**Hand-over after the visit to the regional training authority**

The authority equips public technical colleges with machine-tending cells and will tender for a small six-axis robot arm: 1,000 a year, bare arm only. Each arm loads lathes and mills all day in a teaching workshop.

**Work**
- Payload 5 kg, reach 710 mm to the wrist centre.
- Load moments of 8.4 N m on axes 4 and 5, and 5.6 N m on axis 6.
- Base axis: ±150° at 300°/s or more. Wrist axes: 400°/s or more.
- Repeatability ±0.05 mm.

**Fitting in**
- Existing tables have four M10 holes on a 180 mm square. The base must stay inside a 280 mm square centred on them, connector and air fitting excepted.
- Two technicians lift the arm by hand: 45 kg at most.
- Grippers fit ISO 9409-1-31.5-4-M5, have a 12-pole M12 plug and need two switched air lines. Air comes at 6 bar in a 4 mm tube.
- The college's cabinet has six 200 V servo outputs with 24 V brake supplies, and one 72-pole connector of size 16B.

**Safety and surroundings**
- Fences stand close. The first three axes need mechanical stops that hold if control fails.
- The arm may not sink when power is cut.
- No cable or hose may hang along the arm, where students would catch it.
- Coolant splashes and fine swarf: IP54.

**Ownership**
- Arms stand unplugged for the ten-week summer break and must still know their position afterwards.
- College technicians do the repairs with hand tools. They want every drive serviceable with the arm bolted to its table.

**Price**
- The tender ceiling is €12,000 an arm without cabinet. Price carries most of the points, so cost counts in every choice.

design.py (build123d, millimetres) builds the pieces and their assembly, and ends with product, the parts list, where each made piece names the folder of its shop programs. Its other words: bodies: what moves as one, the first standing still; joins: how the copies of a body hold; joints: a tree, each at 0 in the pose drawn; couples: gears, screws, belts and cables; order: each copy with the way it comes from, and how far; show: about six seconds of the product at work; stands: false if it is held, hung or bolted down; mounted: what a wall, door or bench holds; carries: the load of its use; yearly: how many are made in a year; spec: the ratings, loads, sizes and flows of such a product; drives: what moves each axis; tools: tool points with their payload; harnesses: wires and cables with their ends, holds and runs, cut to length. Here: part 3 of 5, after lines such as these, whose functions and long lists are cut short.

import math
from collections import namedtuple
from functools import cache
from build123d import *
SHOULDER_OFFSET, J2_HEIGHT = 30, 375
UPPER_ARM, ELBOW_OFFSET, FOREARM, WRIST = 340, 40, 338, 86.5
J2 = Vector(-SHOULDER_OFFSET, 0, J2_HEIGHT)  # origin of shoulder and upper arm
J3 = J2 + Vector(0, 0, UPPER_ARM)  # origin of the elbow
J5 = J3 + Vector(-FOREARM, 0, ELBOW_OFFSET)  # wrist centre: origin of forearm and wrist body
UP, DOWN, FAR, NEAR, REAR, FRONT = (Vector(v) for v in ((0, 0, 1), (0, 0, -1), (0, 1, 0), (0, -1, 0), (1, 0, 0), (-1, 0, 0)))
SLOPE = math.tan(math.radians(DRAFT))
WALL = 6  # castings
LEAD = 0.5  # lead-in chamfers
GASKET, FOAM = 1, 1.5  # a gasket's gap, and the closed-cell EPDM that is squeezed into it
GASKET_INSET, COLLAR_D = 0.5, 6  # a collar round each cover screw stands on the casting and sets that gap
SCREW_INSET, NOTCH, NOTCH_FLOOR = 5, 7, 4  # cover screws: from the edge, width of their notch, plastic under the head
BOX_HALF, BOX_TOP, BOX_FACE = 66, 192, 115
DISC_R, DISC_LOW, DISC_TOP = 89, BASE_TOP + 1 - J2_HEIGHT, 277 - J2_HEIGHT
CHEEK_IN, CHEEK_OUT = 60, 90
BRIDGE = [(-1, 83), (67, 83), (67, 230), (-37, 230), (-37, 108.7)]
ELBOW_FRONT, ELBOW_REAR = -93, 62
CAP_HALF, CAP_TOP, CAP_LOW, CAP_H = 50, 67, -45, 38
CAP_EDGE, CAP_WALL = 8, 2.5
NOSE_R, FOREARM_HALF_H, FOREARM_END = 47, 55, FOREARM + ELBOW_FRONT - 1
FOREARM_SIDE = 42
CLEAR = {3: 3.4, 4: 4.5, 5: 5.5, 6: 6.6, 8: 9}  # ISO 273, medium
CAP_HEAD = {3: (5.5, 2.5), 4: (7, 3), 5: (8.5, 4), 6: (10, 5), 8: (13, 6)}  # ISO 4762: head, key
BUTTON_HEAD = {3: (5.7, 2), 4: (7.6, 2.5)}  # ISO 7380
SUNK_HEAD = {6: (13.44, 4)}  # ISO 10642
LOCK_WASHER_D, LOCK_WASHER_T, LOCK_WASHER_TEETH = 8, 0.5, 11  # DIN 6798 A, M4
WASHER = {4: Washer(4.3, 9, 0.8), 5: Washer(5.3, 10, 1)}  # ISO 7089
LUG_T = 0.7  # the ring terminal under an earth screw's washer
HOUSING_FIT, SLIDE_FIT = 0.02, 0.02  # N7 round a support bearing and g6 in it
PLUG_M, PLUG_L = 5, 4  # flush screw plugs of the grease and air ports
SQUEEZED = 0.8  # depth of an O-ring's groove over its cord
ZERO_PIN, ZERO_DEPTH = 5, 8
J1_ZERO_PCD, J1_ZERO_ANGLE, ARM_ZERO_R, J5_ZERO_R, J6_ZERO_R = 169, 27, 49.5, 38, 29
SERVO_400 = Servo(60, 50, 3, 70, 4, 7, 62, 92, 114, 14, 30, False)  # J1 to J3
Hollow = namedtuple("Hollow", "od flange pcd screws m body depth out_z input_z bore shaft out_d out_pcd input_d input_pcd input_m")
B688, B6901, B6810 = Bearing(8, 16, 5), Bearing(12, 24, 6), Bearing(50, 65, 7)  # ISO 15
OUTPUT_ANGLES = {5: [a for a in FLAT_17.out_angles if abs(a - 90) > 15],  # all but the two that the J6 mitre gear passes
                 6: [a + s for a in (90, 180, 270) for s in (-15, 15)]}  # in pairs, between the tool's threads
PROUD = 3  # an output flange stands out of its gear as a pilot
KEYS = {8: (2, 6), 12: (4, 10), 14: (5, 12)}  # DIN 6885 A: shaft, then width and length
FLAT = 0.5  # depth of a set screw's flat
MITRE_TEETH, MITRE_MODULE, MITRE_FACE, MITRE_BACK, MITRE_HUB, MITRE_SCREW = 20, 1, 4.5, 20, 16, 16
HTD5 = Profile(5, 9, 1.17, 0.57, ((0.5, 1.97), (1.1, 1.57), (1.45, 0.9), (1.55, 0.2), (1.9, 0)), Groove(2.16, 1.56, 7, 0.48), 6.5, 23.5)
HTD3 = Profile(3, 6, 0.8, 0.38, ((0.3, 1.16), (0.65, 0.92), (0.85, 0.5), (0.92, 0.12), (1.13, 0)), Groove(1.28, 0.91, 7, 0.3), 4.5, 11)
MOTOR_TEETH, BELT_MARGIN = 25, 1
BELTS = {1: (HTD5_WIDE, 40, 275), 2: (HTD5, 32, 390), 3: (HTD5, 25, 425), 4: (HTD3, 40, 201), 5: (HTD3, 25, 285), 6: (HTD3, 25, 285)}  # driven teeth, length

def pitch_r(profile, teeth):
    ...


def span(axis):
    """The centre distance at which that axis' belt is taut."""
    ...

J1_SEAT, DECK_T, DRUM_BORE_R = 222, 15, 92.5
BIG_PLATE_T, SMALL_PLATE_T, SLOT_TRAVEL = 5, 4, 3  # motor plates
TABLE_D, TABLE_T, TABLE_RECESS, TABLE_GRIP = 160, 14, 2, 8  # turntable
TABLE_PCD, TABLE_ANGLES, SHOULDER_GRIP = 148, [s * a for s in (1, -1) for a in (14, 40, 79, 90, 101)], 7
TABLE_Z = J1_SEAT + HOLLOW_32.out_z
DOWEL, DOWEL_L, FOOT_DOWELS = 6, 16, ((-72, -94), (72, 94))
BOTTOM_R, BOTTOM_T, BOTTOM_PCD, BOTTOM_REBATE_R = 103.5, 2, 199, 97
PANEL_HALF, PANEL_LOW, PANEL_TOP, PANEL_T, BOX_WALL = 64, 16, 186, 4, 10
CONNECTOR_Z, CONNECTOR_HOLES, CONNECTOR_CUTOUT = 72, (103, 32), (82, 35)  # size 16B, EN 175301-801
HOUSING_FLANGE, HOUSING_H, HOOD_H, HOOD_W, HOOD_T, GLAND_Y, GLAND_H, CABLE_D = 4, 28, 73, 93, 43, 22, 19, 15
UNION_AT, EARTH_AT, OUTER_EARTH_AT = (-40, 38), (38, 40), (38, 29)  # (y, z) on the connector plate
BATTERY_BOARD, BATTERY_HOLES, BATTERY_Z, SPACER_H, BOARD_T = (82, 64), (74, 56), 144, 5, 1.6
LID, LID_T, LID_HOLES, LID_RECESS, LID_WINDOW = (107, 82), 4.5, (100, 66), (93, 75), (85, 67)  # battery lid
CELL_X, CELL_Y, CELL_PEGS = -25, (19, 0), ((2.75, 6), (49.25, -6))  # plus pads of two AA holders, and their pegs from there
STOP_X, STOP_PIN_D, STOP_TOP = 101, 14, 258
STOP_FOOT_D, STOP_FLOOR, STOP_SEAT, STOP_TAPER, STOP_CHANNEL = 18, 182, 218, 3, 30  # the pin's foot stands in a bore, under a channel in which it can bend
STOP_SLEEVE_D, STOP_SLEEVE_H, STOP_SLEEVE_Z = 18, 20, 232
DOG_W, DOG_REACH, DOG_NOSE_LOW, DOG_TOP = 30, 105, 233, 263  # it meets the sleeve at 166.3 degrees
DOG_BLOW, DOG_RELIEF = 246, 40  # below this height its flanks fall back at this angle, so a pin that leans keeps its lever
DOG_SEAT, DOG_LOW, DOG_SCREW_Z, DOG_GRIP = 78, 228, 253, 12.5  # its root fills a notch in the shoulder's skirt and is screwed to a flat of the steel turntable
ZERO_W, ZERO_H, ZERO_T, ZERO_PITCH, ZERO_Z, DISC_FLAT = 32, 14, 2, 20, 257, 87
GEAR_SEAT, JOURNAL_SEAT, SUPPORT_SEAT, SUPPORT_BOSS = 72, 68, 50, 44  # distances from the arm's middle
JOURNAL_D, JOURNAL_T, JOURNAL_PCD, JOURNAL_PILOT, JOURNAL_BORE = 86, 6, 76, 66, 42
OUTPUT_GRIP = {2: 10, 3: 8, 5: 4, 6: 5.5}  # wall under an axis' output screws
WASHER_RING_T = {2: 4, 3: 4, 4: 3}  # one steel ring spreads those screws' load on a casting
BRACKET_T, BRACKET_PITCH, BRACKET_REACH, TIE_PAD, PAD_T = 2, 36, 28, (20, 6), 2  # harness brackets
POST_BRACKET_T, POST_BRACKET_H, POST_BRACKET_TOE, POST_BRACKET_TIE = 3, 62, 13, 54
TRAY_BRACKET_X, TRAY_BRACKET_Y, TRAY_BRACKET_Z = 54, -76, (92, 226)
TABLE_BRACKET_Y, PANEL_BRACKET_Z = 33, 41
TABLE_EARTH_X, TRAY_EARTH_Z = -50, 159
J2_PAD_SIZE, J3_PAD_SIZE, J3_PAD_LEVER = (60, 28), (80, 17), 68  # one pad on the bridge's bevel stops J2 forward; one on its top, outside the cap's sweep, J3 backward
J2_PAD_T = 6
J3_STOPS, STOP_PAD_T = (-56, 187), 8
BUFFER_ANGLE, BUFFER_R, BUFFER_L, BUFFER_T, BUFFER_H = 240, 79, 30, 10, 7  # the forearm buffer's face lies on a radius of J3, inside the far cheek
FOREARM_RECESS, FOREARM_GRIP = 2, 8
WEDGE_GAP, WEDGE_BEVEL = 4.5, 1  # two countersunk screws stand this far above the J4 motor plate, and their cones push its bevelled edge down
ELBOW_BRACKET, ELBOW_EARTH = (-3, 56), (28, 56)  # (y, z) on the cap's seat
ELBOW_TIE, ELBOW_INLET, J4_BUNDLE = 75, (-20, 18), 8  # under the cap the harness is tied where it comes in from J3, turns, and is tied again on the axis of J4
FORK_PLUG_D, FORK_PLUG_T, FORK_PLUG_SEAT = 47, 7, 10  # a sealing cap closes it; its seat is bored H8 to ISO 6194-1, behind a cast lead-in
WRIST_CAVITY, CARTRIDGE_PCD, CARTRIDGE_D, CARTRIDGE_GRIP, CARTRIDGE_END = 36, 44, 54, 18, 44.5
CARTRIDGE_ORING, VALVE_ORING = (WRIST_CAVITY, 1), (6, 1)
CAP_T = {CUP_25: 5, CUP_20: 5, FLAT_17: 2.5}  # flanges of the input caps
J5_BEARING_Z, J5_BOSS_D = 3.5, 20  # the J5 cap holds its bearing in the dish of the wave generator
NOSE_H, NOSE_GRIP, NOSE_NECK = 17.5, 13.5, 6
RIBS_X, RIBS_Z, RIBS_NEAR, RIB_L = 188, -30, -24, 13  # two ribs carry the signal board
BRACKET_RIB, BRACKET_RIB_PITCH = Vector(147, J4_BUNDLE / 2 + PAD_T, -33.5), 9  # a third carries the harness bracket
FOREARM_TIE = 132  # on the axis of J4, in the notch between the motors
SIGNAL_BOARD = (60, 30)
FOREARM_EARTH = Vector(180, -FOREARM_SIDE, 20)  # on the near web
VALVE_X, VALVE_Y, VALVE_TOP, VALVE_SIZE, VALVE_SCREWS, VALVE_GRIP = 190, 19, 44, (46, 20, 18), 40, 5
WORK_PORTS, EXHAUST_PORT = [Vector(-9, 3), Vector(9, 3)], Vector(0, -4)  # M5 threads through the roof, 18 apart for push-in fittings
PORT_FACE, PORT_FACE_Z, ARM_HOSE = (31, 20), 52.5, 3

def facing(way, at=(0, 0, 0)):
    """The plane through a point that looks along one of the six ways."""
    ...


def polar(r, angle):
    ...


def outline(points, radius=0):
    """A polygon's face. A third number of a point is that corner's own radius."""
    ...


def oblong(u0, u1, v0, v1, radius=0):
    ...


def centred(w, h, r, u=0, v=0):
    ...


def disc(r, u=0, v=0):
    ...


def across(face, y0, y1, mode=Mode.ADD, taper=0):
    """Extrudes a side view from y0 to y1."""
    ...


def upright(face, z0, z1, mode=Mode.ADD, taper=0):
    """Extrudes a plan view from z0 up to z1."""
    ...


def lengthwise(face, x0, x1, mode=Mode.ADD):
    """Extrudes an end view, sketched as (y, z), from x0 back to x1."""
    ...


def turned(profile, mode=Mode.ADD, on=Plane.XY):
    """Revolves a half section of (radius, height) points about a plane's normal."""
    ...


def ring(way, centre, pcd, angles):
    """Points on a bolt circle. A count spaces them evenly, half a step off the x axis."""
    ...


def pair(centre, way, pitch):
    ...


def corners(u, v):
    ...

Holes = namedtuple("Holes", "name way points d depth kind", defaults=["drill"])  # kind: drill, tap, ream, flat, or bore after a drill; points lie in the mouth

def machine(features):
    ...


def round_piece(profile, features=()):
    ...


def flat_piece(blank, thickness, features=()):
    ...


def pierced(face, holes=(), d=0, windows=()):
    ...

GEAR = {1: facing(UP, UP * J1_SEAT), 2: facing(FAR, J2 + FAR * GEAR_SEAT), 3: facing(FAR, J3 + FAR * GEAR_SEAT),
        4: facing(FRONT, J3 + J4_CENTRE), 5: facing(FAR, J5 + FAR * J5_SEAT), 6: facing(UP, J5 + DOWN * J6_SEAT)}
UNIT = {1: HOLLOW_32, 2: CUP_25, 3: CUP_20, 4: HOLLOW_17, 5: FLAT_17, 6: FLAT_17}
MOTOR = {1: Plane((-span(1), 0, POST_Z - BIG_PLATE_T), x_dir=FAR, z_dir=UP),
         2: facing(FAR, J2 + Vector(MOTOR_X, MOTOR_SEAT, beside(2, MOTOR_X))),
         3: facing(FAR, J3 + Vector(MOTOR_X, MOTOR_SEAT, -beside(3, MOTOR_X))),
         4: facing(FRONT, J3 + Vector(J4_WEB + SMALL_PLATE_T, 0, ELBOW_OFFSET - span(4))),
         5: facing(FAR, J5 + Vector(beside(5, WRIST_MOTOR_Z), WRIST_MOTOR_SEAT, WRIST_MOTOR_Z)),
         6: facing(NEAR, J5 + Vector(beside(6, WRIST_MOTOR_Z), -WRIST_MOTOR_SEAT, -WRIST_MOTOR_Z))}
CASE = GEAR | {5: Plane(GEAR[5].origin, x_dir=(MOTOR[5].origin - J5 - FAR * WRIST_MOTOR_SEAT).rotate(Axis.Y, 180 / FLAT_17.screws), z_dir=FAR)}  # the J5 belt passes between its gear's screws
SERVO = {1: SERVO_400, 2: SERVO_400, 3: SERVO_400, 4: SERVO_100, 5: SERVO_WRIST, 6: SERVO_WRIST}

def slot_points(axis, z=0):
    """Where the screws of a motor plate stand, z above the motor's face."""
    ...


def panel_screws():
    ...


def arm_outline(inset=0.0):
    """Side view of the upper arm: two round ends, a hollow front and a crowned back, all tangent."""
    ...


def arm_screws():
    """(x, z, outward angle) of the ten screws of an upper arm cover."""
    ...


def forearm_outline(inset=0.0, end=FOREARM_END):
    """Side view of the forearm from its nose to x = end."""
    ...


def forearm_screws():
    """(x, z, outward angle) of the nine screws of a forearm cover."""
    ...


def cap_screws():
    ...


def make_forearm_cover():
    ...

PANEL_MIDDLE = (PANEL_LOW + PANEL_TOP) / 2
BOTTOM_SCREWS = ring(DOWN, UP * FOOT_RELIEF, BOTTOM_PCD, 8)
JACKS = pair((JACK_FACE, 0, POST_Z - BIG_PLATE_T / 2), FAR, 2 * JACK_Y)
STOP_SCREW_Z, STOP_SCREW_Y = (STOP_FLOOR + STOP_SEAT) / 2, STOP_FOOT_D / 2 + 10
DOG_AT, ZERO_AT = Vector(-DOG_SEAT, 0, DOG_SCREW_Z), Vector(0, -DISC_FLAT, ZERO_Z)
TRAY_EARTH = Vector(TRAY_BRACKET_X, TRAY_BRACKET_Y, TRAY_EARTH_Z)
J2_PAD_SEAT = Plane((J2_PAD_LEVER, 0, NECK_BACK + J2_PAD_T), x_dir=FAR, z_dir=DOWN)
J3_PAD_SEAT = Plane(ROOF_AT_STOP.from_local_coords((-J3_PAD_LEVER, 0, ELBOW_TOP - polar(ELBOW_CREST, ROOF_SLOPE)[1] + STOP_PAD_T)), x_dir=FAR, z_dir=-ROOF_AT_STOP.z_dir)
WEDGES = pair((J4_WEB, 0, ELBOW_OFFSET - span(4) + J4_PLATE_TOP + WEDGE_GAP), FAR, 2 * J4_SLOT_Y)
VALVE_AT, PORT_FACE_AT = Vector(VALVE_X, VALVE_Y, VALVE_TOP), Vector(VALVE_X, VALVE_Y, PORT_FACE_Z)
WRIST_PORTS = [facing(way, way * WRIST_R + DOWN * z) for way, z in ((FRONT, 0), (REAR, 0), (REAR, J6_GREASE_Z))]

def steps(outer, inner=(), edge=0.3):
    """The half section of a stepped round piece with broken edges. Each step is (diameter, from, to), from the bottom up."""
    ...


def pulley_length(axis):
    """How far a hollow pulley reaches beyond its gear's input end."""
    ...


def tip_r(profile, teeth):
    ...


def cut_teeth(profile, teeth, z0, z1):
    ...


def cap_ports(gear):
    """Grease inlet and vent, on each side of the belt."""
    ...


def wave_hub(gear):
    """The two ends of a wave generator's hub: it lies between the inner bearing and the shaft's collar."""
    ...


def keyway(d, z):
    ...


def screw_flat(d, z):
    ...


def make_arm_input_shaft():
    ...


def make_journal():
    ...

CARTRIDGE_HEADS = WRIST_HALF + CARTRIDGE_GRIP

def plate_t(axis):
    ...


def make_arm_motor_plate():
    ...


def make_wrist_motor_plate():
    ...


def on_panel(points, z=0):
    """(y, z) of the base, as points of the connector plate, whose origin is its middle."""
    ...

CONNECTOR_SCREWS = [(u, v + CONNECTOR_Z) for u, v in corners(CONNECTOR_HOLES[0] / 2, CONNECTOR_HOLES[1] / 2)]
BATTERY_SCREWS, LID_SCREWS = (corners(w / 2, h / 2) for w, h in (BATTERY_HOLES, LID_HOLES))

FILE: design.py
def bottom_gasket_blank():
    return pierced(disc(BOTTOM_REBATE_R - GASKET_INSET), windows=[disc(DRUM_BORE_R)])


def make_bottom_gasket():
    return flat_piece(bottom_gasket_blank(), FOAM)


def gasket_blank(outer, inner, screws):
    """An unbroken rim that passes inside each screw's collar."""
    with BuildSketch() as slot:
        SlotCenterPoint((4, 0), (0, 0), COLLAR_D + 0.2)
    return pierced(outer, windows=[pierced(inner, screws, COLLAR_D + 8), *[Location((x, y, 0), angle) * slot.face() for x, y, angle in screws]])


def arm_gasket_blank():
    return gasket_blank(arm_outline(GASKET_INSET), arm_outline(WALL - 1), arm_screws())


def make_arm_gasket():
    return flat_piece(arm_gasket_blank(), FOAM)


def forearm_gasket_blank():
    return gasket_blank(*[forearm_outline(inset, FOREARM_END - inset) for inset in (GASKET_INSET, WALL - 1)], forearm_screws())


def make_forearm_gasket():
    return flat_piece(forearm_gasket_blank(), FOAM)


def cap_gasket_blank():
    return gasket_blank(*[oblong(inset - CAP_HALF, CAP_HALF - inset, CAP_LOW + inset, CAP_TOP - inset, CAP_EDGE - inset) for inset in (GASKET_INSET, 4)], cap_screws())


def make_cap_gasket():
    return flat_piece(cap_gasket_blank(), FOAM)


BRACKET_HOLES, BRACKET_HALF = [(s * BRACKET_PITCH / 2, 0) for s in (-1, 1)], BRACKET_PITCH / 2 + 5


def flat_bracket_blank():
    """The tie goes through the window and round the bar beyond it."""
    right = [(BRACKET_HALF, -5), (BRACKET_HALF, 5), (8, 14), (8, BRACKET_REACH + 3)]
    return pierced(outline(right + [(-u, v) for u, v in right[::-1]], 2), BRACKET_HOLES, CLEAR[3], [centred(8, 8, 1, 0, BRACKET_REACH - 7)])


def make_flat_bracket():
    return flat_piece(flat_bracket_blank(), BRACKET_T)


TONGUE = [(12, POST_BRACKET_TIE - 4), (4, POST_BRACKET_TIE - 4), (4, POST_BRACKET_TIE + 4), (8, POST_BRACKET_TIE + 4), (8, POST_BRACKET_H)]  # its waist takes the tie


def make_post_bracket():
    t, toe, half = POST_BRACKET_T, POST_BRACKET_TOE, TONGUE[0][0]
    with BuildPart() as bracket:
        upright(pierced(centred(2 * BRACKET_HALF, 10, 2), BRACKET_HOLES, CLEAR[3]), 0, t)
        lengthwise(outline([(0, 0), (-toe, 0, 2 * t), (-toe, 3 * t), (t - toe, 3 * t), (t - toe, t, t), (0, t)]), -half, half)
        across(outline([(half, 3 * t), *TONGUE, *[(-u, v) for u, v in TONGUE[::-1]], (-half, 3 * t)]), -toe, t - toe)
    return bracket.part


def waisted(root, tie):
    """The edge of a tongue, as (along, across); its waist takes the tie."""
    edge = [(root, -5), (tie - 4, -5), (tie - 4, -3), (tie + 4, -3), (tie + 4, -5), (tie + TIE_PAD[0] / 2, -5)]
    return edge + [(u, -v) for u, v in edge[::-1]]


FOREARM_BRACKET_HOLES = [(0, s * BRACKET_RIB_PITCH / 2) for s in (-1, 1)]


def forearm_bracket_blank():
    low, tongue = -BRACKET_RIB_PITCH / 2 - 5, [(u, v - BRACKET_RIB.Z) for u, v in waisted(5, BRACKET_RIB.X - FOREARM_TIE)[:-1]]
    return pierced(outline([(-5, low, 2), (5, low, 2), *tongue, (-5, 5 - BRACKET_RIB.Z, 5)]), FOREARM_BRACKET_HOLES, CLEAR[3])


def make_forearm_bracket():
    return flat_piece(forearm_bracket_blank(), BRACKET_T)


# The padded faces of the elbow bracket's tongues, and the side to which each one's leg lies
ELBOW_TONGUES = [(y + s * (J4_BUNDLE / 2 + PAD_T) - ELBOW_BRACKET[0], z - ELBOW_BRACKET[1], s) for (y, z), s in ((ELBOW_INLET, -1), ((0, ELBOW_OFFSET), 1))]


def elbow_bracket_foot():
    """What stays flat: a bar with two legs, as far as the bends."""
    (near, low), (far, high) = ((u + 2 * s * BRACKET_T, v) for u, v, s in ELBOW_TONGUES)
    near_leg = [(near - 9, -9, 2), (near - 9, low - 5, 2), (near, low - 5), (near, low + 5), (near - 2, low + 5), (near - 2, -13, 2), (near + 6, -5, 2)]
    far_leg = [(far + 2, -5, 2), (far + 2, high + 5), (far, high + 5), (far, high - 5), (BRACKET_HALF, high - 5, 2)]
    return pierced(outline([(BRACKET_HALF, 5, 2), (-BRACKET_HALF, 5, 2), *near_leg, *far_leg]), BRACKET_HOLES, CLEAR[3])


def make_elbow_bracket():
    t = BRACKET_T
    with BuildPart() as bracket:
        upright(elbow_bracket_foot(), 0, t)
        for u, v, s in ELBOW_TONGUES:
            across(outline([(u + 3 * s * t, 0), (u, 0, 2 * t), (u, 3 * t), (u + s * t, 3 * t), (u + s * t, t, t), (u + 3 * s * t, t)]), v - 5, v + 5)
            lengthwise(outline([(v + w, z) for z, w in waisted(3 * t, ELBOW_TIE - ELBOW_REAR)]), *sorted((u, u + s * t)))
    return bracket.part


def tie_pad_blank():
    return centred(*TIE_PAD, 1)


def make_tie_pad():
    return flat_piece(tie_pad_blank(), PAD_T)


DOG_T, DOG_ROOT_T = DOG_REACH - DOG_SEAT, DISC_R - DOG_SEAT
DOG_HOLES = [Holes("counterbore", UP, [UP * DOG_T], 14, DOG_T - DOG_GRIP, "flat"), Holes("screw", UP, [UP * DOG_GRIP], CLEAR[8], DOG_GRIP + 0.5)]
STOP_PIN_CUTS = [screw_flat(STOP_FOOT_D, STOP_SCREW_Z - STOP_FLOOR)]


def stop_pin_section():
    foot, neck, seat, top = (STOP_FOOT_D - SLIDE_FIT) / 2, STOP_PIN_D / 2, STOP_SEAT - STOP_FLOOR, STOP_TOP - STOP_FLOOR
    return [(foot - LEAD, 0), (foot, LEAD), (foot, seat), (neck, seat + STOP_TAPER), (neck, top - 1), (neck - 1, top), (0, top), (0, 0)]


def make_stop_pin():
    """It holds the drive's peak torque. An overrun at full speed and load, 130 J, bends it some 32 degrees at about 10 kN, and it is then renewed."""
    return round_piece(stop_pin_section(), STOP_PIN_CUTS)


def make_stop_sleeve():
    return flat_piece(pierced(disc(STOP_SLEEVE_D / 2), windows=[disc(STOP_PIN_D / 2)]), STOP_SLEEVE_H)


def dog_root():
    """The screw is the origin, and y runs down."""
    low, top, half = DOG_SCREW_Z - DOG_LOW, DOG_SCREW_Z - DOG_TOP, DOG_W / 2
    return outline([(-half, low), (half, low), (half, top, 5), (-half, top, 5)], 1)


def dog_nose():
    half, back = DOG_W / 2, (DOG_BLOW - DOG_NOSE_LOW) * math.tan(math.radians(DOG_RELIEF))
    right = [(half - back, DOG_SCREW_Z - DOG_NOSE_LOW, 1), (half, DOG_SCREW_Z - DOG_BLOW, 5), (half, DOG_SCREW_Z - DOG_TOP, 5)]
    return outline(right + [(-u, v, r) for u, v, r in right[::-1]])


def make_stop_dog():
    with BuildPart() as dog:
        upright(dog_root(), 0, DOG_ROOT_T)
        upright(dog_nose(), DOG_ROOT_T, DOG_T)
        machine(DOG_HOLES)
    return dog.part


def j2_stop_pad_blank():
    return centred(*J2_PAD_SIZE, 3)


def make_j2_stop_pad():
    return flat_piece(j2_stop_pad_blank(), J2_PAD_T)


def j3_stop_pad_blank():
    return centred(*J3_PAD_SIZE, 3)


def make_j3_stop_pad():
    return flat_piece(j3_stop_pad_blank(), STOP_PAD_T)


def forearm_buffer_blank():
    return centred(BUFFER_L, BUFFER_H, 1.5)


def make_forearm_buffer():
    return flat_piece(forearm_buffer_blank(), BUFFER_T)


def zero_plate_blank():
    return pierced(centred(ZERO_W, ZERO_H, 2), pair(Vector(), REAR, ZERO_PITCH), CLEAR[4])


def make_zero_plate():
    """It guards the bare flat that carries the laser tracker's target when the arm is calibrated."""
    return flat_piece(zero_plate_blank(), ZERO_T)


def make_battery_board():
    pegs = [disc(1.3, CELL_X + u, y + v) for y in CELL_Y for u, v in CELL_PEGS]
    return flat_piece(pierced(centred(*BATTERY_BOARD, 0), BATTERY_SCREWS, 3.2, pegs), BOARD_T)


def make_signal_board():
    return flat_piece(pierced(centred(*SIGNAL_BOARD, 0), BRACKET_HOLES, 3.2), BOARD_T)


# ================================================================ bought: strain wave gears. z = 0 is the flange's seat
def bolt_circle(pcd, angles, d, z0, z1):
    with Locations(*ring(UP, UP * (z0 + z1) / 2, pcd, angles)):
        Cylinder(d / 2, abs(z1 - z0), mode=Mode.SUBTRACT)


def tapped(gear, end="output"):
    """Bolt circle, angles, thread, mouth and floor of a gear's tapped holes."""
    if end == "input":
        return gear.input_pcd, 6, gear.input_m, gear.input_z, gear.input_z + 6
    if isinstance(gear, Hollow):
        return gear.out_pcd, gear.screws, gear.m, gear.out_z, gear.out_z - 2 * gear.m
    return gear.out_pcd, gear.out_angles, gear.out_m, -gear.depth, max(1.6 * gear.out_m, 6) - gear.depth


def make_hollow_housing(g):
    with BuildPart() as housing:
        top = g.out_z - PROUD - 1
        turned(steps([(g.body, -g.depth, 0), (g.od, 0, g.flange), (g.body, g.flange, top)], [(g.shaft + 0.2, -g.depth, 2), (g.out_d + 0.2, 2, top)], 0.8))
        bolt_circle(g.pcd, g.screws, CLEAR[g.m], 0, g.flange)
    return housing.part


def make_hollow_output(g):
    with BuildPart() as output:
        turned(steps([(g.out_d, 2.1, g.out_z)], [(g.shaft + 0.9, 2.1, g.out_z)], LEAD))
        bolt_circle(*tapped(g))
    return output.part


def make_hollow_input(g):
    with BuildPart() as shaft:
        turned(steps([(g.input_d, g.input_z, -g.depth - 0.4), (g.shaft, -g.depth - 0.4, g.out_z - 1)], [(g.bore, g.input_z, g.out_z - 1)]))
        bolt_circle(*tapped(g, "input"))
    return shaft.part


def roller_track(g, grow=0.0):
    """The square section of a cup gear's crossed rollers."""
    r, z, half = g.out_d / 2, (PROUD + g.out_t) / 2 - g.depth, min(0.3 * (g.out_t - PROUD), 3) + grow
    return [(r - half, z), (r, z - half), (r + half, z), (r, z + half)]


def make_circular_spline(g):
    """Circular spline with the outer ring of the output bearing."""
    (bore, cord), low, floor = g.oring, PROUD - g.depth, g.out_t - g.depth
    with BuildPart() as spline:
        turned(steps([(g.body, low, 0), (g.od, 0, g.flange)], [(g.out_d + 0.2, low, floor - 0.5), (g.teeth_d + 3, floor - 0.5, g.teeth_z), (g.teeth_d + 0.2, g.teeth_z, g.recess_z - 0.3), (g.recess_d, g.recess_z - 0.3, g.flange)]))
        turned(roller_track(g, 0.1), Mode.SUBTRACT)
        turned([(bore / 2 + u * cord, g.flange - v * cord) for u, v in ((-0.2, 0), (-0.2, SQUEEZED), (1.2, SQUEEZED), (1.2, 0))], Mode.SUBTRACT)
        bolt_circle(g.pcd, g.screws, CLEAR[g.m], 0, g.flange)
    return spline.part


def make_flexspline(g):
    """The thin cup on its output flange, which holds the input shaft's inner bearing."""
    floor, r, top, b = g.out_t - g.depth, g.teeth_d / 2, g.recess_z - 0.8, g.bearing
    with BuildPart() as cup:
        turned([(0, -g.depth), (g.out_d / 2 - 0.3, -g.depth), (g.out_d / 2, 0.3 - g.depth), (g.out_d / 2, floor), (r, floor, 1.2), (r, top), (r - 0.5, top), (r - 0.5, floor + 0.5, 0.7),
                (b.od / 2, floor + 0.5), (b.od / 2, floor - b.b), (b.od / 2 - 1, floor - b.b), (b.od / 2 - 1, floor - b.b - 0.6), (0, floor - b.b - 0.6)])
        turned(roller_track(g))
        bolt_circle(*tapped(g))
    return cup.part


def hub_keyway(d, z0, z1):
    w = KEYS[d][0]
    upright(oblong(0, d / 2 + 0.4 * w + 0.2, -w / 2, w / 2), z0, z1, Mode.SUBTRACT)


def make_wave_generator(g):
    """Keyed cam in its thin ball bearing; its oval of a few tenths is drawn round"""
    (low, collar), top, cam = wave_hub(g), g.recess_z - 1, g.teeth_z - 1
    d, ball, track, dished = g.bearing.d, 0.06 * g.teeth_d, 0.42 * g.teeth_d, collar < top
    with BuildPart() as plug:
        turned(steps([(1.25 * d, low, low + 1), (J5_BOSS_D + 6 if dished else 2 * d, low + 1, cam), (g.teeth_d - 1.2, cam, top)], [(d, low, collar), *[(J5_BOSS_D + 1, collar, top)] * dished], 0.2))
        turned([(track + u * ball, top - v * ball) for u, v in ((-0.4, 0), (-0.4, 0.7), (0.4, 0.7), (0.4, 0))], Mode.SUBTRACT)
        with Locations(*ring(UP, UP * (top - 0.8 * ball), 2 * track, 23)):
            Sphere(ball / 2)
        hub_keyway(d, low, top)
    return plug.part


# ================================================================ bought: servo motors. z = 0 is the flange's face, the sockets lie toward +x
def servo_angles(servo):
    return [45 + k * 360 / servo.screws for k in range(servo.screws)]


def servo_socket(servo, which):
    """The plane of the mouth of the power or the encoder socket."""
    power, half = which == "power", servo.frame / 2
    if servo.side_entry:
        return facing(REAR, (half + 7, 0, (12 if power else -8) - servo.encoder_from))
    return Plane((half + 5, 6 if power else -7, (4 if power else -8) - servo.encoder_from), x_dir=FAR, z_dir=DOWN)


def servo_section(servo, z0, z1, room):
    """A length of the motor's eight-sided body, hollow for what turns in it."""
    half, corner = servo.frame / 2, (servo.pcd / 2 - 4) * math.sqrt(2) - servo.frame / 2
    upright(outline([(half, -corner), (half, corner), (corner, half), (-corner, half), (-half, corner), (-half, -corner), (-corner, -half), (corner, -half)]), z0, z1)
    upright(disc(room), z0 + 3, z1 - 3, Mode.SUBTRACT)


def socket_shell(servo, which, w, h, depth):
    mouth = servo_socket(servo, which)
    extrude(mouth * centred(w + 3, h + 3 if servo.side_entry else 20, 1, 0, 0 if servo.side_entry else -5), -8)
    extrude(mouth * centred(w + 0.3, h + 0.3, 0), -depth, mode=Mode.SUBTRACT)


@cache
def make_servo_stator(s):
    with BuildPart() as stator:
        upright(centred(s.frame, s.frame, s.frame / 12), -s.flange, 0)
        upright(disc(s.pilot / 2), 0, s.pilot_h)
        servo_section(s, -s.brake_from, -s.flange, 0.26 * s.frame)
        upright(disc(s.shaft / 2 + 0.05), -s.brake_from, s.pilot_h, Mode.SUBTRACT)
        bolt_circle(s.pcd, servo_angles(s), 4.3, -s.flange, 0)
    return stator.part


@cache
def make_servo_brake(s):
    with BuildPart() as brake:
        servo_section(s, -s.encoder_from, -s.brake_from, 0.32 * s.frame)
        socket_shell(s, "power", 9.9, 6.9, 6)  # Micro-Fit 2x3
        upright(disc(0.32 * s.frame), 3 - s.encoder_from, -3 - s.brake_from, Mode.SUBTRACT)
        upright(disc(s.shaft / 2 + 0.05), -s.encoder_from, -s.brake_from, Mode.SUBTRACT)
    return brake.part


@cache
def make_servo_encoder(s):
    with BuildPart() as encoder:
        servo_section(s, -s.length, -s.encoder_from, 0.24 * s.frame)
        socket_shell(s, "encoder", 10, 4.2, 3)  # JST GH 7
        upright(disc(s.shaft / 2 + 0.5), -4 - s.encoder_from, -s.encoder_from, Mode.SUBTRACT)
    return encoder.part


@cache
def make_servo_rotor(s):
    """Shaft with code disc, brake disc and magnets."""
    code, lining, magnets = -s.encoder_from - 10, -s.brake_from - 8, (3.1 - s.brake_from, -s.flange - 3.1)
    with BuildPart() as rotor:
        turned(steps([(0.42 * s.frame, code, code + 1), (s.shaft, code + 1, lining), (0.6 * s.frame, lining, lining + 3), (s.shaft, lining + 3, magnets[0]),
                      (0.5 * s.frame, *magnets), (s.shaft, magnets[1], s.shaft_l)]))
        if s is SERVO_400:
            add(key_place(s.shaft, HTD5.reach) * make_key(s.shaft))
        else:
            machine([screw_flat(s.shaft, HTD3.reach)])
    return rotor.part


# ================================================================ bought: belts, pulleys, mitre gears, keys
def belt_point(axis, s, h=0.0):
    """The point s along a belt, clockwise from the top of the driven pulley, and h outside the pitch line. The motor lies along +x."""
    profile, teeth, _ = BELTS[axis]
    r1, r2, c = pitch_r(profile, teeth), pitch_r(profile, MOTOR_TEETH), span(axis)
    a = math.asin((r1 - r2) / c)
    run, wrap = c * math.cos(a), r2 * (math.pi - 2 * a)
    if s < run:
        return (r1 + h) * math.sin(a) + s * math.cos(a), (r1 + h) * math.cos(a) - s * math.sin(a)
    if s < run + wrap:
        t = math.pi / 2 - a - (s - run) / r2
        return c + (r2 + h) * math.cos(t), (r2 + h) * math.sin(t)
    s -= run + wrap
    if s < run:
        return c + (r2 + h) * math.sin(a) - s * math.cos(a), -(r2 + h) * math.cos(a) - s * math.sin(a)
    t = a - math.pi / 2 - (s - run) / r1
    return (r1 + h) * math.cos(t), (r1 + h) * math.sin(t)


def belt_teeth(axis):
    profile, _, length = BELTS[axis]
    return [(k + 0.5) * profile.pitch for k in range(length // profile.pitch)]


@cache
def make_belt(axis):
    profile, teeth, _ = BELTS[axis]
    r1, r2, c = pitch_r(profile, teeth) + profile.back, pitch_r(profile, MOTOR_TEETH) + profile.back, span(axis)
    a = math.asin((r1 - r2) / c)
    (x1, y1), (x2, y2) = (r1 * math.sin(a), r1 * math.cos(a)), (c + r2 * math.sin(a), r2 * math.cos(a))
    tooth = [(-u, v) for u, v in profile.tooth[::-1]] + list(profile.tooth)
    with BuildPart() as belt:
        with BuildLine() as back:
            Line((x1, y1), (x2, y2))
            ThreePointArc((x2, y2), (c + r2, 0), (x2, -y2))
            Line((x2, -y2), (x1, -y1))
            ThreePointArc((x1, -y1), (-r1, 0), (x1, y1))
        inside = Wire.make_polygon([belt_point(axis, s + u, -profile.land - v) for s in belt_teeth(axis) for u, v in tooth])
        upright(Face(back.wire(), [inside]), -profile.width / 2, profile.width / 2)
    return belt.part


def pulley_screw(profile, bore):
    """The plane on which the tip of a pulley's set screw bears."""
    return facing(FRONT, (-bore / 2, 0, profile.middle)) if profile.pitch == 5 else facing(REAR, (bore / 2 - FLAT, 0, profile.middle))


@cache
def make_pulley(profile, teeth, bore, flanges=0):
    """Only a motor's pulley has flanges. At J1 and J4 it has one, so it slides into the belt; the hollow pulley's plain end is the other."""
    d, t = 2 * tip_r(profile, teeth), 1 if profile.pitch == 5 else 0.5
    bottom, top, flange = profile.middle - profile.width / 2 - 2 * t, profile.middle + profile.width / 2 + 2 * t, round(d + profile.pitch + 1)
    low, high = bottom + t * (flanges > 0), top - t * (flanges > 1)
    with BuildPart() as pulley:
        turned(steps([step for step in ((1.25 * bore, 0, bottom), (flange, bottom, low), (d, low, high), (flange, high, top)) if step[2] > step[1]], [(bore, 0, top)], 0.2))
        cut_teeth(profile, teeth, low, high)
        if profile.pitch == 5:
            hub_keyway(bore, 0, top)
        extrude(pulley_screw(profile, bore).offset(-1) * disc(2 if profile.pitch == 5 else 1.5), d, mode=Mode.SUBTRACT)
    return pulley.part


MITRE_SCREW_TIP = facing(REAR, (B688.d / 2 - FLAT, 0, MITRE_SCREW))


@cache
def make_mitre_gear():
    """The cones' apex is the origin. Teeth are involutes on the back cone, tapering toward the apex."""
    m, r, lean, pressure = MITRE_MODULE, MITRE_MODULE * MITRE_TEETH / 2, math.sqrt(0.5), math.radians(20)
    cone, involute = r / lean, lambda a: math.tan(a) - a
    toe, flank = 1 - MITRE_FACE / cone, []
    for h in (-1.5, -0.8, -0.4, 0, 0.5, 1):
        radius = cone + h * m
        half = (math.pi * m / 2 - 0.06) / (2 * cone) + involute(pressure) - involute(math.acos(min(cone * math.cos(pressure) / radius, 1)))
        rise = radius * math.cos(half) - cone
        flank.append(Vector(r + rise * lean, radius * math.sin(half), r - rise * lean))
    heel = flank + [Vector(p.X, -p.Y, p.Z) for p in flank[::-1]]
    root_r, root_z = r - 1.25 * m * lean, r + 1.25 * m * lean
    with BuildPart() as gear:
        turned([(B688.d / 2, toe * root_z), (toe * root_r, toe * root_z), (root_r, root_z), (MITRE_HUB / 2, root_z + 1.5), (MITRE_HUB / 2, MITRE_BACK), (B688.d / 2, MITRE_BACK)])
        with PolarLocations(0, MITRE_TEETH):
            add(Solid.make_loft([Wire.make_polygon(heel), Wire.make_polygon([p * toe for p in heel])], ruled=True))
        extrude(MITRE_SCREW_TIP * disc(1.5), MITRE_HUB, mode=Mode.SUBTRACT)
    return gear.part


@cache
def make_key(shaft):
    w, length = KEYS[shaft]
    with BuildPart() as key:
        with BuildSketch():
            SlotOverall(length, w, rotation=90)
        extrude(amount=w)
    return key.part


def key_place(shaft, z):
    return facing(REAR, keyway(shaft, z).at).location


# ================================================================ bought: bearings, seals, fasteners
def ring_split(b):
    return b.d + 0.32 * (b.od - b.d)


def ball_row(b, r):
    return [(r, 0.3 * b.b), (r + 0.12 * b.b, b.b / 2), (r, 0.7 * b.b)]


@cache
def make_inner_ring(b):
    r, out = b.d / 2, ring_split(b) / 2
    return round_piece([(r, 0.2), (r + 0.2, 0), (out, 0), *ball_row(b, out), (out, b.b), (r + 0.2, b.b), (r, b.b - 0.2)])


@cache
def make_outer_ring(b):
    """With its two seals, which lie 0.3 below the faces."""
    lip, land, r = ring_split(b) / 2 + 0.05, b.od / 2 - 0.16 * (b.od - b.d), b.od / 2
    return round_piece([(lip, 0.3), (land, 0.3), (land, 0), (r - 0.2, 0), (r, 0.2), (r, b.b - 0.2), (r - 0.2, b.b), (land, b.b), (land, b.b - 0.3), (lip, b.b - 0.3), *ball_row(b, lip)[::-1]])


@cache
def make_lip_seal(s):
    r, out = s.d / 2, s.od / 2
    return round_piece([(r + 0.6, s.b), (out, s.b), (out, 0), (out - 1.2, 0), (out - 1.2, s.b - 1.2), (r + 1.6, s.b - 1.2), (r + 1.6, 0.8), (r + 0.5, 0.8), (r - 0.1, 1.6)])


def oring_height(gear):
    return gear.flange - SQUEEZED / 2 * gear.oring[1]


@cache
def make_oring(bore, cord):
    with BuildPart() as oring:
        Torus((bore + cord) / 2, cord / 2)
    return oring.part


def hex_socket(key, top, depth):
    with BuildSketch(Plane.XY.offset(top)) as hexagon:
        RegularPolygon(key / 2, 6, major_radius=False)
    extrude(hexagon.sketch, -depth, mode=Mode.SUBTRACT)


@cache
def make_screw(size):
    """ISO 4762 cap screw, the same with a captive washer (SEMS), ISO 7380 button head screw, ISO 10642 countersunk screw or ISO 4026 set screw."""
    standard, thread = size.split()
    m, length = map(int, thread[1:].split("x"))
    shank = [(0, -length), (0.38 * m, -length), (m / 2, 0.12 * m - length), (m / 2, 0)]
    with BuildPart() as screw:
        if standard == "ISO4762":
            head, key = CAP_HEAD[m]
            turned([*shank, (head / 2, 0), (head / 2, 0.9 * m), (0.45 * head, m), (0, m)])
            hex_socket(key, m, 0.55 * m)
        elif standard == "SEMS":
            (head, key), (_, od, t) = CAP_HEAD[m], WASHER[m]
            turned([*shank[:-1], (m / 2, -t), (od / 2, -t), (od / 2, 0), (head / 2, 0), (head / 2, 0.9 * m), (0.45 * head, m), (0, m)], on=Plane.XY.offset(t))
            hex_socket(key, m + t, 0.55 * m)
        elif standard == "ISO7380":
            head, key = BUTTON_HEAD[m]
            turned([*shank, (head / 2, 0), (head / 2, 0.08 * m), (0.45 * head, 0.24 * m), (0.23 * head, 0.55 * m), (0, 0.55 * m)])
            hex_socket(key, 0.55 * m, 0.35 * m)
        elif standard == "ISO10642":
            head, key = SUNK_HEAD[m]
            turned([*shank[:-1], (m / 2, (m - head) / 2), (head / 2, 0), (0, 0)])
            hex_socket(key, 0, 0.44 * m)
        else:
            turned([*shank, (0, 0)])
            hex_socket(m / 2, 0, m / 2)
    return screw.part


def make_dowel():
    return round_piece(steps([(DOWEL, 0, DOWEL_L)], edge=0.6))

def make_lock_washer():
    """Its serrations bite into bare metal, under an earth wire's ring terminal."""
    with BuildPart() as washer:
        with BuildSketch():
            Circle(LOCK_WASHER_D / 2)
            Circle(WASHER[4].bore / 2, mode=Mode.SUBTRACT)
            with PolarLocations(LOCK_WASHER_D / 2, LOCK_WASHER_TEETH):
                Rectangle(2, 0.4, mode=Mode.SUBTRACT)
        extrude(amount=LOCK_WASHER_T)
    return washer.part


def make_washer():
    bore, od, t = WASHER[4]
    return round_piece(steps([(od, 0, t)], [(bore, 0, t)], 0.1))


@cache
def make_shim(s):
    return round_piece(steps([(s.od - 0.1, 0, s.b)], [(s.d + 0.1, 0, s.b)], 0.1))


def make_spacer():
    return round_piece(steps([(6, 0, SPACER_H)], [(3.2, 0, SPACER_H)], 0.1))


@cache
def make_screw_plug():
    """Its taper thread seals; it is drawn parallel"""
    with BuildPart() as plug:
        turned(steps([(PLUG_M, -PLUG_L, 0)]))
        hex_socket(PLUG_M / 2, 0, PLUG_L / 2)
    return plug.part


def make_exhaust_vent():
    """Air leaves sideways through its head, past a non-return lip that isn't drawn"""
    with BuildPart() as vent:
        with BuildSketch():
            RegularPolygon(3.5, 6, major_radius=False)
        extrude(amount=3.5)
        turned(steps([(PLUG_M, -PLUG_L, 1)]))
        upright(disc(AIR_BORE / 2), -PLUG_L, 2.9, Mode.SUBTRACT)
        across(disc(0.9, 0, 1.8), -4, 4, Mode.SUBTRACT)
    return vent.part


@cache
def make_zero_plug():
    return round_piece(steps([(ZERO_PIN + 0.08, -5, 0), (ZERO_PIN + 2, 0, 1.5)], [(ZERO_PIN - 2.5, -5, 0), (0, 0, 1.5)]))


def make_fork_plug():
    """A steel cup in a rubber coat, which is 0.3 over its bore. z = 0 is the shoulder that it is pressed against."""
    r, t = FORK_PLUG_D / 2 + 0.15, FORK_PLUG_T
    return round_piece([(0, t - 1.5), (r - 1.7, t - 1.5), (r - 1.7, 0), (r - 0.4, 0), (r, 1), (r, t, 0.6), (0, t)])


# ================================================================ bought: connectors and air parts. z = 0 is the face they sit on
LEVER_PIVOT, HOOD_PIN = 14, HOUSING_H + 8
INSERT_BACK, INSERT_FACE = 8, 22


def latch_pins(z):
    for s in (-1, 1):
        extrude(facing(REAR * s, (s * (HOOD_W / 2 - 1), 0, z)) * disc(3), 5)


def make_connector_housing():
    """Flange and the gasket that it is sold with are one"""
    with BuildPart() as housing:
        upright(pierced(centred(CONNECTOR_HOLES[0] + 12, HOOD_T + 2, 5), corners(CONNECTOR_HOLES[0] / 2, CONNECTOR_HOLES[1] / 2), CLEAR[4]), 0, HOUSING_FLANGE)
        upright(centred(HOOD_W, HOOD_T, 6), HOUSING_FLANGE, HOUSING_H)
        upright(centred(*CONNECTOR_CUTOUT, 3), 0, HOUSING_H, Mode.SUBTRACT)
        latch_pins(LEVER_PIVOT)
    return housing.part


def make_connector_insert():
    with BuildPart() as insert:
        upright(centred(*CONNECTOR_CUTOUT, 3), INSERT_BACK, INSERT_FACE)
        with Locations((0, 0, INSERT_FACE)):
            with GridLocations(5.3, 4.6, 12, 6):
                Box(2, 2, 16, mode=Mode.SUBTRACT)
    return insert.part


def make_connector_lever():
    """A spring steel stirrup, whose hooks draw the hood's pins toward the housing's."""
    top = HOOD_T / 2 + 8
    with BuildPart() as lever:
        for x in (-HOOD_W / 2 - 3, HOOD_W / 2 + 1):
            arm = outline([(-7, LEVER_PIVOT - 6), (top, LEVER_PIVOT), (top, HOOD_PIN - 2), (6, HOOD_PIN + 7), (-7, HOOD_PIN + 7)], 3)
            lengthwise(pierced(arm, [(0, LEVER_PIVOT), (0, HOOD_PIN)], 6, [oblong(-8, 0, z - 3, z + 3) for z in (LEVER_PIVOT, HOOD_PIN)]), x, x + 2)
        lengthwise(oblong(top - 5, top, LEVER_PIVOT + 3, HOOD_PIN - 5, 2), -HOOD_W / 2 - 1, HOOD_W / 2 + 1)
    return lever.part


def make_hood():
    with BuildPart() as hood:
        upright(centred(*CONNECTOR_CUTOUT, 3), INSERT_FACE, HOUSING_H)
        upright(centred(HOOD_W, HOOD_T, 6), HOUSING_H, HOOD_PIN + 8)
        upright(centred(HOOD_W - 4, HOOD_T - 2, 7), HOOD_PIN + 8, HOUSING_H + HOOD_H, taper=3)
        fillet(hood.faces().sort_by(Axis.Z)[-1].edges(), 2)
        upright(centred(CONNECTOR_CUTOUT[0] - 6, CONNECTOR_CUTOUT[1] - 6, 3), HOOD_PIN + 12, HOUSING_H + HOOD_H - 5, Mode.SUBTRACT)
        with Locations(*pair(UP * (HOUSING_H + HOOD_H), REAR, 2 * GLAND_Y)):
            Hole(CABLE_D / 2, 5)
        latch_pins(HOOD_PIN)
    return hood.part


def make_gland():
    with BuildPart() as gland:
        with BuildSketch():
            RegularPolygon(15, 6, major_radius=False)
        extrude(amount=5)
        with BuildSketch(Plane.XY.offset(7)):
            RegularPolygon(15, 6, major_radius=False)
        extrude(amount=8)
        turned([(0, 0), (13, 0), (13, GLAND_H, 4), (0, GLAND_H)])
    return gland.part


def make_tool_socket():
    """M12 socket, A-coded, IEC 61076-2-101, in an M16 x 1.5 thread."""
    with BuildPart() as socket:
        with BuildSketch():
            RegularPolygon(9, 6, major_radius=False)
        extrude(amount=4)
        turned(steps([(12, -12, -9), (16, -9, 0), (14, 0, 7)], [(0, -12, 1), (11, 1, 7)]))
        upright(pierced(disc(4), [*ring(UP, Vector(), 5.8, 9), *ring(UP, Vector(), 2.2, 3)], 0.8), 1, 6.5)
    return socket.part


UNION_OUTLET, AIR_BORE, UNION_THREAD, UNION_NUT_T = facing(FAR, (0, 4, -16)), 2.5, 8, 3


def make_air_union():
    """Push-in union for 4 mm tube; the inner port looks sideways."""
    with BuildPart() as union:
        with BuildSketch():
            RegularPolygon(6, 6, major_radius=False)
        extrude(amount=5)
        turned(steps([(8.5, -21, -UNION_THREAD), (10, -UNION_THREAD, 0), (9, 0, 12)], [(0, -21, -18), (AIR_BORE, -18, 2), (4, 2, 12)]))
        extrude(UNION_OUTLET.offset(1) * disc(2), -5, mode=Mode.SUBTRACT)
    return union.part


def make_union_nut():
    with BuildPart() as nut:
        with BuildSketch():
            RegularPolygon(7, 6, major_radius=False)
            Circle(5, mode=Mode.SUBTRACT)
        extrude(amount=UNION_NUT_T)
    return nut.part


VALVE_INLET, VALVE_PLUG = facing(FRONT, (-VALVE_SIZE[0] / 2, WORK_PORTS[0].Y, -10)), facing(REAR, (VALVE_SIZE[0] / 2, 4, -13))


def make_valve():
    """Only the passage that is open at rest is drawn, from the inlet to the first work port"""
    with BuildPart() as valve:
        upright(centred(*VALVE_SIZE[:2], 1.5), -VALVE_SIZE[2], 0)
        with Locations(*pair(Vector(), REAR, VALVE_SCREWS)):
            Hole(1.5, 6.5)
        with Locations(*WORK_PORTS, EXHAUST_PORT):
            CounterBoreHole(1.5, VALVE_ORING[0] / 2 + 1.1, SQUEEZED, 6)
        extrude(VALVE_INLET * disc(ARM_HOSE / 2), -6, mode=Mode.SUBTRACT)
        extrude(VALVE_INLET * disc(AIR_BORE / 2), VALVE_INLET.origin.X - WORK_PORTS[0].X, mode=Mode.SUBTRACT)
        upright(disc(1.5, WORK_PORTS[0].X, WORK_PORTS[0].Y), VALVE_INLET.origin.Z - 2, 0, Mode.SUBTRACT)
        extrude(VALVE_PLUG * centred(6.1, 4.8, 0), -4.5, mode=Mode.SUBTRACT)  # JST PH 2
    return valve.part


# ================================================================ places
def at(way, point):
    return facing(way, point).location


def on(plane, z=0.0, turn=0.0):
    return plane.location * Location((0, 0, z), turn)


def belt_plane(axis):
    """The middle plane of a belt: origin on the driven pulley, x toward the motor."""
    middle = MOTOR[axis].offset(BELTS[axis][0].reach)
    driven = (J5 if axis == 6 else GEAR[axis].origin).project_to_plane(middle)
    return Plane(driven, x_dir=middle.origin - driven, z_dir=middle.z_dir)


def pulley_plane(axis, end):
    """The lower end of the "motor" or the "driven" pulley, turned so that a groove meets a tooth of the belt."""
    belt, centre, sign = belt_plane(axis), *((span(axis), 1) if end == "motor" else (0, -1))
    tooth = max((belt_point(axis, s) for s in belt_teeth(axis)), key=lambda p: sign * p[0])
    middle = belt.from_local_coords((centre, 0))
    return Plane(middle, x_dir=belt.from_local_coords(tooth) - middle, z_dir=belt.z_dir).offset(-BELTS[axis][0].middle)


def turned_like(plane, other):
    return Plane(plane.origin, x_dir=other.x_dir, z_dir=plane.z_dir)


ROTOR = {k: turned_like(MOTOR[k], pulley_plane(k, "motor")) for k in MOTOR}
CROSS = turned_like(facing(NEAR, J5), pulley_plane(6, "driven"))
MESH_TURN = math.degrees(math.atan2(CROSS.x_dir.Z, CROSS.x_dir.X)) + 180 / MITRE_TEETH
INPUT = {k: turned_like(GEAR[k], pulley_plane(k, "driven")) for k in range(1, 6)} | {6: Plane(GEAR[6].origin, x_dir=polar(1, MESH_TURN), z_dir=UP)}
J6_MITRE = turned_like(facing(DOWN, J5), INPUT[6])
PANEL = facing(REAR, (BOX_FACE, 0, PANEL_MIDDLE))
CONNECTOR = facing(REAR, (BOX_FACE + PANEL_T, 0, CONNECTOR_Z))
UNION = facing(REAR, (BOX_FACE + PANEL_T, *UNION_AT))
STOP_PIN = Plane((STOP_X, 0, STOP_FLOOR), x_dir=FAR, z_dir=UP)
TABLE_TOP = UP * (TABLE_Z + TABLE_T)
TOOL_POINT = J5 + DOWN * WRIST
POST_BRACKETS = [facing(FRONT, (BOX_FACE, 0, PANEL_BRACKET_Z)), facing(UP, TABLE_TOP + FAR * TABLE_BRACKET_Y)]
FLAT_BRACKETS = [Plane(J2 + Vector(TRAY_BRACKET_X, TRAY_BRACKET_Y, z), x_dir=UP, z_dir=NEAR) for z in TRAY_BRACKET_Z]
J4_BRACKETS = [facing(REAR, J3 + Vector(ELBOW_REAR, *ELBOW_BRACKET)), Plane(J5 + BRACKET_RIB, x_dir=FRONT, z_dir=FAR)]
TIE_PADS = ([Plane(p.from_local_coords((0, -POST_BRACKET_TOE, POST_BRACKET_TIE)), x_dir=p.z_dir, z_dir=-p.y_dir) for p in POST_BRACKETS]
            + [Plane(p.from_local_coords((0, BRACKET_REACH, BRACKET_T)), x_dir=p.x_dir, z_dir=p.z_dir) for p in FLAT_BRACKETS]
            + [facing(NEAR * s, J4_BRACKETS[0].from_local_coords((u, v, ELBOW_TIE - ELBOW_REAR))) for u, v, s in ELBOW_TONGUES] + [facing(NEAR, J5 + Vector(FOREARM_TIE, BRACKET_RIB.Y))])
LID_PLANE = facing(REAR, (BOX_FACE + PANEL_T, 0, BATTERY_Z))
BATTERY_PLANE = Plane(LID_PLANE.offset(GASKET - SPACER_H).origin, x_dir=NEAR, z_dir=FRONT)
VALVE_PLANE = Plane(J5 + VALVE_AT)
EARTH_POINTS = {"base": facing(FRONT, (BOX_FACE, *EARTH_AT)), "shoulder": facing(UP, TABLE_TOP + REAR * TABLE_EARTH_X), "upper arm": facing(NEAR, J2 + TRAY_EARTH),
                "elbow": facing(REAR, J3 + Vector(ELBOW_REAR, *ELBOW_EARTH)), "forearm": facing(NEAR, J5 + FOREARM_EARTH)}
OUTER_EARTH = facing(REAR, (BOX_FACE + PANEL_T, *OUTER_EARTH_AT))  # for the site's own earth lead
EARTH_STACK = LOCK_WASHER_T + LUG_T + WASHER[4].t
BEVEL = [J2 + Vector(x, 0, z) for x, z in (BRIDGE[-1], BRIDGE[0])]
J2_PAD = Plane((BEVEL[0] + BEVEL[1]) / 2, x_dir=FAR, z_dir=FAR.cross(BEVEL[1] - BEVEL[0]))  # on the bridge's bevel; it meets the neck's front at -127 degrees
J2_BACK_PAD, J3_PAD = (Plane(Location(J2) * seat.location) for seat in (J2_PAD_SEAT, J3_PAD_SEAT))
SCREW_PLUGS = ([on(CASE[k]) * Location(p) for k in (2, 3, 5) for p in cap_ports(UNIT[k])] + [Location(J5) * p.location for p in WRIST_PORTS]
               + [Location(J5 + PORT_FACE_AT + p) for p in WORK_PORTS])  # the last two come out for a tool's fittings
J1_ZERO = Vector(polar(J1_ZERO_PCD / 2, J1_ZERO_ANGLE))
ZERO_PLUGS = [at(UP, J1_ZERO + UP * (J2_HEIGHT + DISC_TOP - SLOPE * (J1_ZERO.Y - ZERO_PIN / 2))), *[at(NEAR, centre + NEAR * (CHEEK_IN + WALL) + FRONT * ARM_ZERO_R) for centre in (J2, J3)],
              at(NEAR, J5 + NEAR * FOREARM_SIDE + DOWN * J5_ZERO_R)]
SIGNAL_PLANE = facing(NEAR, J5 + Vector(RIBS_X, RIBS_NEAR, RIBS_Z))
COVERS = {"near arm cover": (facing(NEAR, J2 + NEAR * CHEEK_OUT), arm_screws(), "upper arm"),
          "far arm cover": (facing(FAR, J2 + FAR * CHEEK_OUT), [(x, -z) for x, z, _ in arm_screws()], "upper arm"),
          "near forearm cover": (facing(NEAR, J5 + NEAR * FOREARM_SIDE), forearm_screws(), "forearm"),
          "far forearm cover": (facing(FAR, J5 + FAR * FOREARM_SIDE), forearm_screws(), "forearm"),
          "elbow cap": (facing(REAR, J3 + REAR * ELBOW_REAR), cap_screws(), "elbow")}
LINKS = ["base", "shoulder", "upper arm", "elbow", "forearm", "wrist", "flange"]
CARRIES_GEAR = {1: "base", 2: "upper arm", 3: "upper arm", 4: "elbow", 5: "forearm", 6: "wrist"}
ON_OUTPUT = {1: "shoulder", 2: "shoulder", 3: "elbow", 4: "forearm", 5: "wrist", 6: "flange"}
CARRIES_MOTOR = CARRIES_GEAR | {6: "forearm"}

# ---------------------------------------------------------------- screws, by what they hold
# Cap screws are of class 12.9. Those of covers and boards have a nylon patch, and earth screws a lock washer.
# All others take thread locker, which also seals through holes; neither patch nor locker is listed as a join
Screws = namedtuple("Screws", "size body way seats")


def circle_of(size, body, plane, z, pcd, angles, way=1):
    return Screws(size, body, plane.z_dir * way, [plane.from_local_coords(p) for p in ring(UP, UP * z, pcd, angles)])


def row_of(size, body, plane, z, points):
    return Screws(size, body, plane.z_dir, [plane.from_local_coords((*tuple(p)[:2], z)) for p in points])


def set_screw(m, length, body, plane, tip):
    tip = Plane(plane.location * tip.location)
    return Screws(f"ISO4026 M{m}x{length}", body, tip.z_dir, [tip.offset(length).origin])


def output_seat(axis, more=0):
    """The back of the wall that is screwed to a gear's output, above the gear's seat."""
    g = UNIT[axis]
    return g.out_z + (TABLE_GRIP if axis == 1 else FOREARM_GRIP) + more if isinstance(g, Hollow) else -g.depth - OUTPUT_GRIP[axis] - more


def screw_table():
    table = {}
    for k, flange, output in ((1, "M5x20", "M5x16"), (2, "M5x25", "M8x25"), (3, "M5x25", "M6x20"), (4, "M3x16", "M3x16"), (5, "M3x20", "M3x8"), (6, "M3x30", "M3x10")):
        g, servo, profile, hollow = UNIT[k], SERVO[k], BELTS[k][0], isinstance(UNIT[k], Hollow)
        head = g.flange if hollow else -NOSE_GRIP if k == 6 else g.flange + CAP_T[g]
        table[f"J{k} gear"] = circle_of("ISO4762 " + flange, CARRIES_GEAR[k], CASE[k], head, g.pcd, g.screws, -1 if k == 6 else 1)
        table[f"J{k} output"] = circle_of("ISO4762 " + output, ON_OUTPUT[k], GEAR[k], output_seat(k, WASHER_RING_T.get(k, 0)), g.out_pcd, OUTPUT_ANGLES.get(k, tapped(g)[1]), 1 if hollow else -1)
        table[f"J{k} motor"] = circle_of(f"ISO4762 M4x{servo.flange + plate_t(k)}", CARRIES_MOTOR[k], MOTOR[k], -servo.flange, servo.pcd, servo_angles(servo), -1)
        size = "SEMS M5x16" if k == 1 else "SEMS M4x12"  # their washers bridge the plate's slots
        table[f"J{k} plate"] = Screws(size, CARRIES_MOTOR[k], MOTOR[k].z_dir * (-1 if hollow else 1), slot_points(k, 0 if hollow else plate_t(k)))
        grub = (4, 8) if profile.pitch == 5 else (3, 4)
        table[f"J{k} motor pulley"] = set_screw(*grub, f"J{k} rotor", pulley_plane(k, "motor"), pulley_screw(profile, servo.shaft))
        if hollow:
            table[f"J{k} pulley"] = circle_of("ISO4762 M4x35" if k == 1 else "ISO4762 M3x12", f"J{k} input", INPUT[k], g.input_z - pulley_length(k), g.input_pcd, 6, -1)
        else:
            table[f"J{k} pulley"] = set_screw(*grub, "cross shaft" if k == 6 else f"J{k} input", pulley_plane(k, "driven"), pulley_screw(profile, g.bearing.d))
    for name, (plane, points, body) in COVERS.items():
        table[name] = row_of("ISO4762 M3x10", body, plane, GASKET + NOTCH_FLOOR, points)
    for k, (plane, body) in enumerate(zip(POST_BRACKETS + FLAT_BRACKETS + J4_BRACKETS, ("base", "shoulder", "upper arm", "upper arm", "elbow", "forearm"))):
        table[f"bracket {k + 1}"] = row_of("ISO4762 M3x6" if k == 0 else "ISO4762 M3x8", body, plane, POST_BRACKET_T if k < 2 else BRACKET_T, FOREARM_BRACKET_HOLES if body == "forearm" else BRACKET_HOLES)
    for k, centre in ((2, J2), (3, J3)):
        table[f"J{k} journal"] = circle_of("ISO4762 M4x12", "upper arm", facing(NEAR, centre), JOURNAL_SEAT + JOURNAL_T, JOURNAL_PCD, 6)
    for link, plane in EARTH_POINTS.items():
        table[f"{link} earth"] = row_of("ISO4762 M4x6" if link == "base" else "ISO4762 M4x8", link, plane, EARTH_STACK, [(0, 0)])
    return table | {
        "shoulder": circle_of("ISO4762 M5x16", "shoulder", Plane(TABLE_TOP), SHOULDER_GRIP, TABLE_PCD, TABLE_ANGLES),
        "cartridge": circle_of("ISO4762 M3x25", "wrist", facing(NEAR, J5), CARTRIDGE_HEADS, CARTRIDGE_PCD, 4),
        "cross mitre": set_screw(3, 4, "cross shaft", CROSS, MITRE_SCREW_TIP),
        "J6 mitre": set_screw(3, 4, "J6 input", J6_MITRE, MITRE_SCREW_TIP),
        "J1 jack": Screws("ISO4026 M5x16", "base", REAR, [Vector(SERVO_400.frame / 2 - span(1) + 16, p.Y, p.Z) for p in JACKS]),
        "J4 wedge": Screws("ISO10642 M6x16", "elbow", REAR, [J3 + p + REAR * (SMALL_PLATE_T + SUNK_HEAD[6][0] / 2 - WEDGE_GAP - WEDGE_BEVEL) for p in WEDGES]),
        "stop pin": set_screw(4, 8, "base", STOP_PIN, facing(REAR, STOP_PIN_CUTS[0].at)),
        "dog": Screws("ISO4762 M8x25", "shoulder", FRONT, [DOG_AT + FRONT * DOG_GRIP]),
        "zero plate": Screws("ISO7380 M4x8", "shoulder", NEAR, pair(ZERO_AT + NEAR * ZERO_T, REAR, ZERO_PITCH)),
        "bottom plate": Screws("ISO7380 M3x8", "base", DOWN, [p + DOWN * BOTTOM_T for p in BOTTOM_SCREWS]),
        "connector plate": row_of("ISO7380 M4x12", "base", PANEL, PANEL_T, on_panel(panel_screws())),
        "connector": row_of("ISO4762 M4x8", "base", PANEL, PANEL_T + HOUSING_FLANGE, on_panel(CONNECTOR_SCREWS)),
        "outer earth": row_of("ISO4762 M4x6", "base", OUTER_EARTH, EARTH_STACK - LUG_T, [(0, 0)]),
        "battery lid": row_of("ISO7380 M3x8", "base", LID_PLANE, LID_T, LID_SCREWS),
        "battery board": row_of("ISO4762 M3x10", "base", BATTERY_PLANE, BOARD_T, BATTERY_SCREWS),
        "signal board": row_of("ISO4762 M3x8", "forearm", SIGNAL_PLANE, BOARD_T, BRACKET_HOLES),
        "valve": Screws("ISO4762 M3x10", "forearm", UP, pair(J5 + VALVE_AT + UP * VALVE_GRIP, REAR, VALVE_SCREWS)),
    }


SCREWS = screw_table()


def screws_of(size):
    return [Plane(p, z_dir=s.way).location * make_screw(size) for s in SCREWS.values() if s.size == size for p in s.seats]


def screw_name(size):
    standard, thread = size.split()
    return {"ISO4762": "Cap screw ", "SEMS": "Sems screw ", "ISO7380": "Button screw ", "ISO10642": "Countersunk screw ", "ISO4026": "Set screw "}[standard] + thread


def screw_copies(use):
    size = SCREWS[use].size
    uses = [name for name, s in SCREWS.items() if s.size == size for _ in s.seats]
    return [f"{screw_name(size)}-{k + 1}" for k, name in enumerate(uses) if name == use]


if __name__ == "__main__":
    arm_gasket, forearm_gasket, forearm_cover = make_arm_gasket(), make_forearm_gasket(), make_forearm_cover()
    arm_plate, wrist_plate, arm_shaft, journal = make_arm_motor_plate(), make_wrist_motor_plate(), make_arm_input_shaft(), make_journal()
    flat_bracket, post_bracket, tie_pad, spacer, gland = make_flat_bracket(), make_post_bracket(), make_tie_pad(), make_spacer(), make_gland()
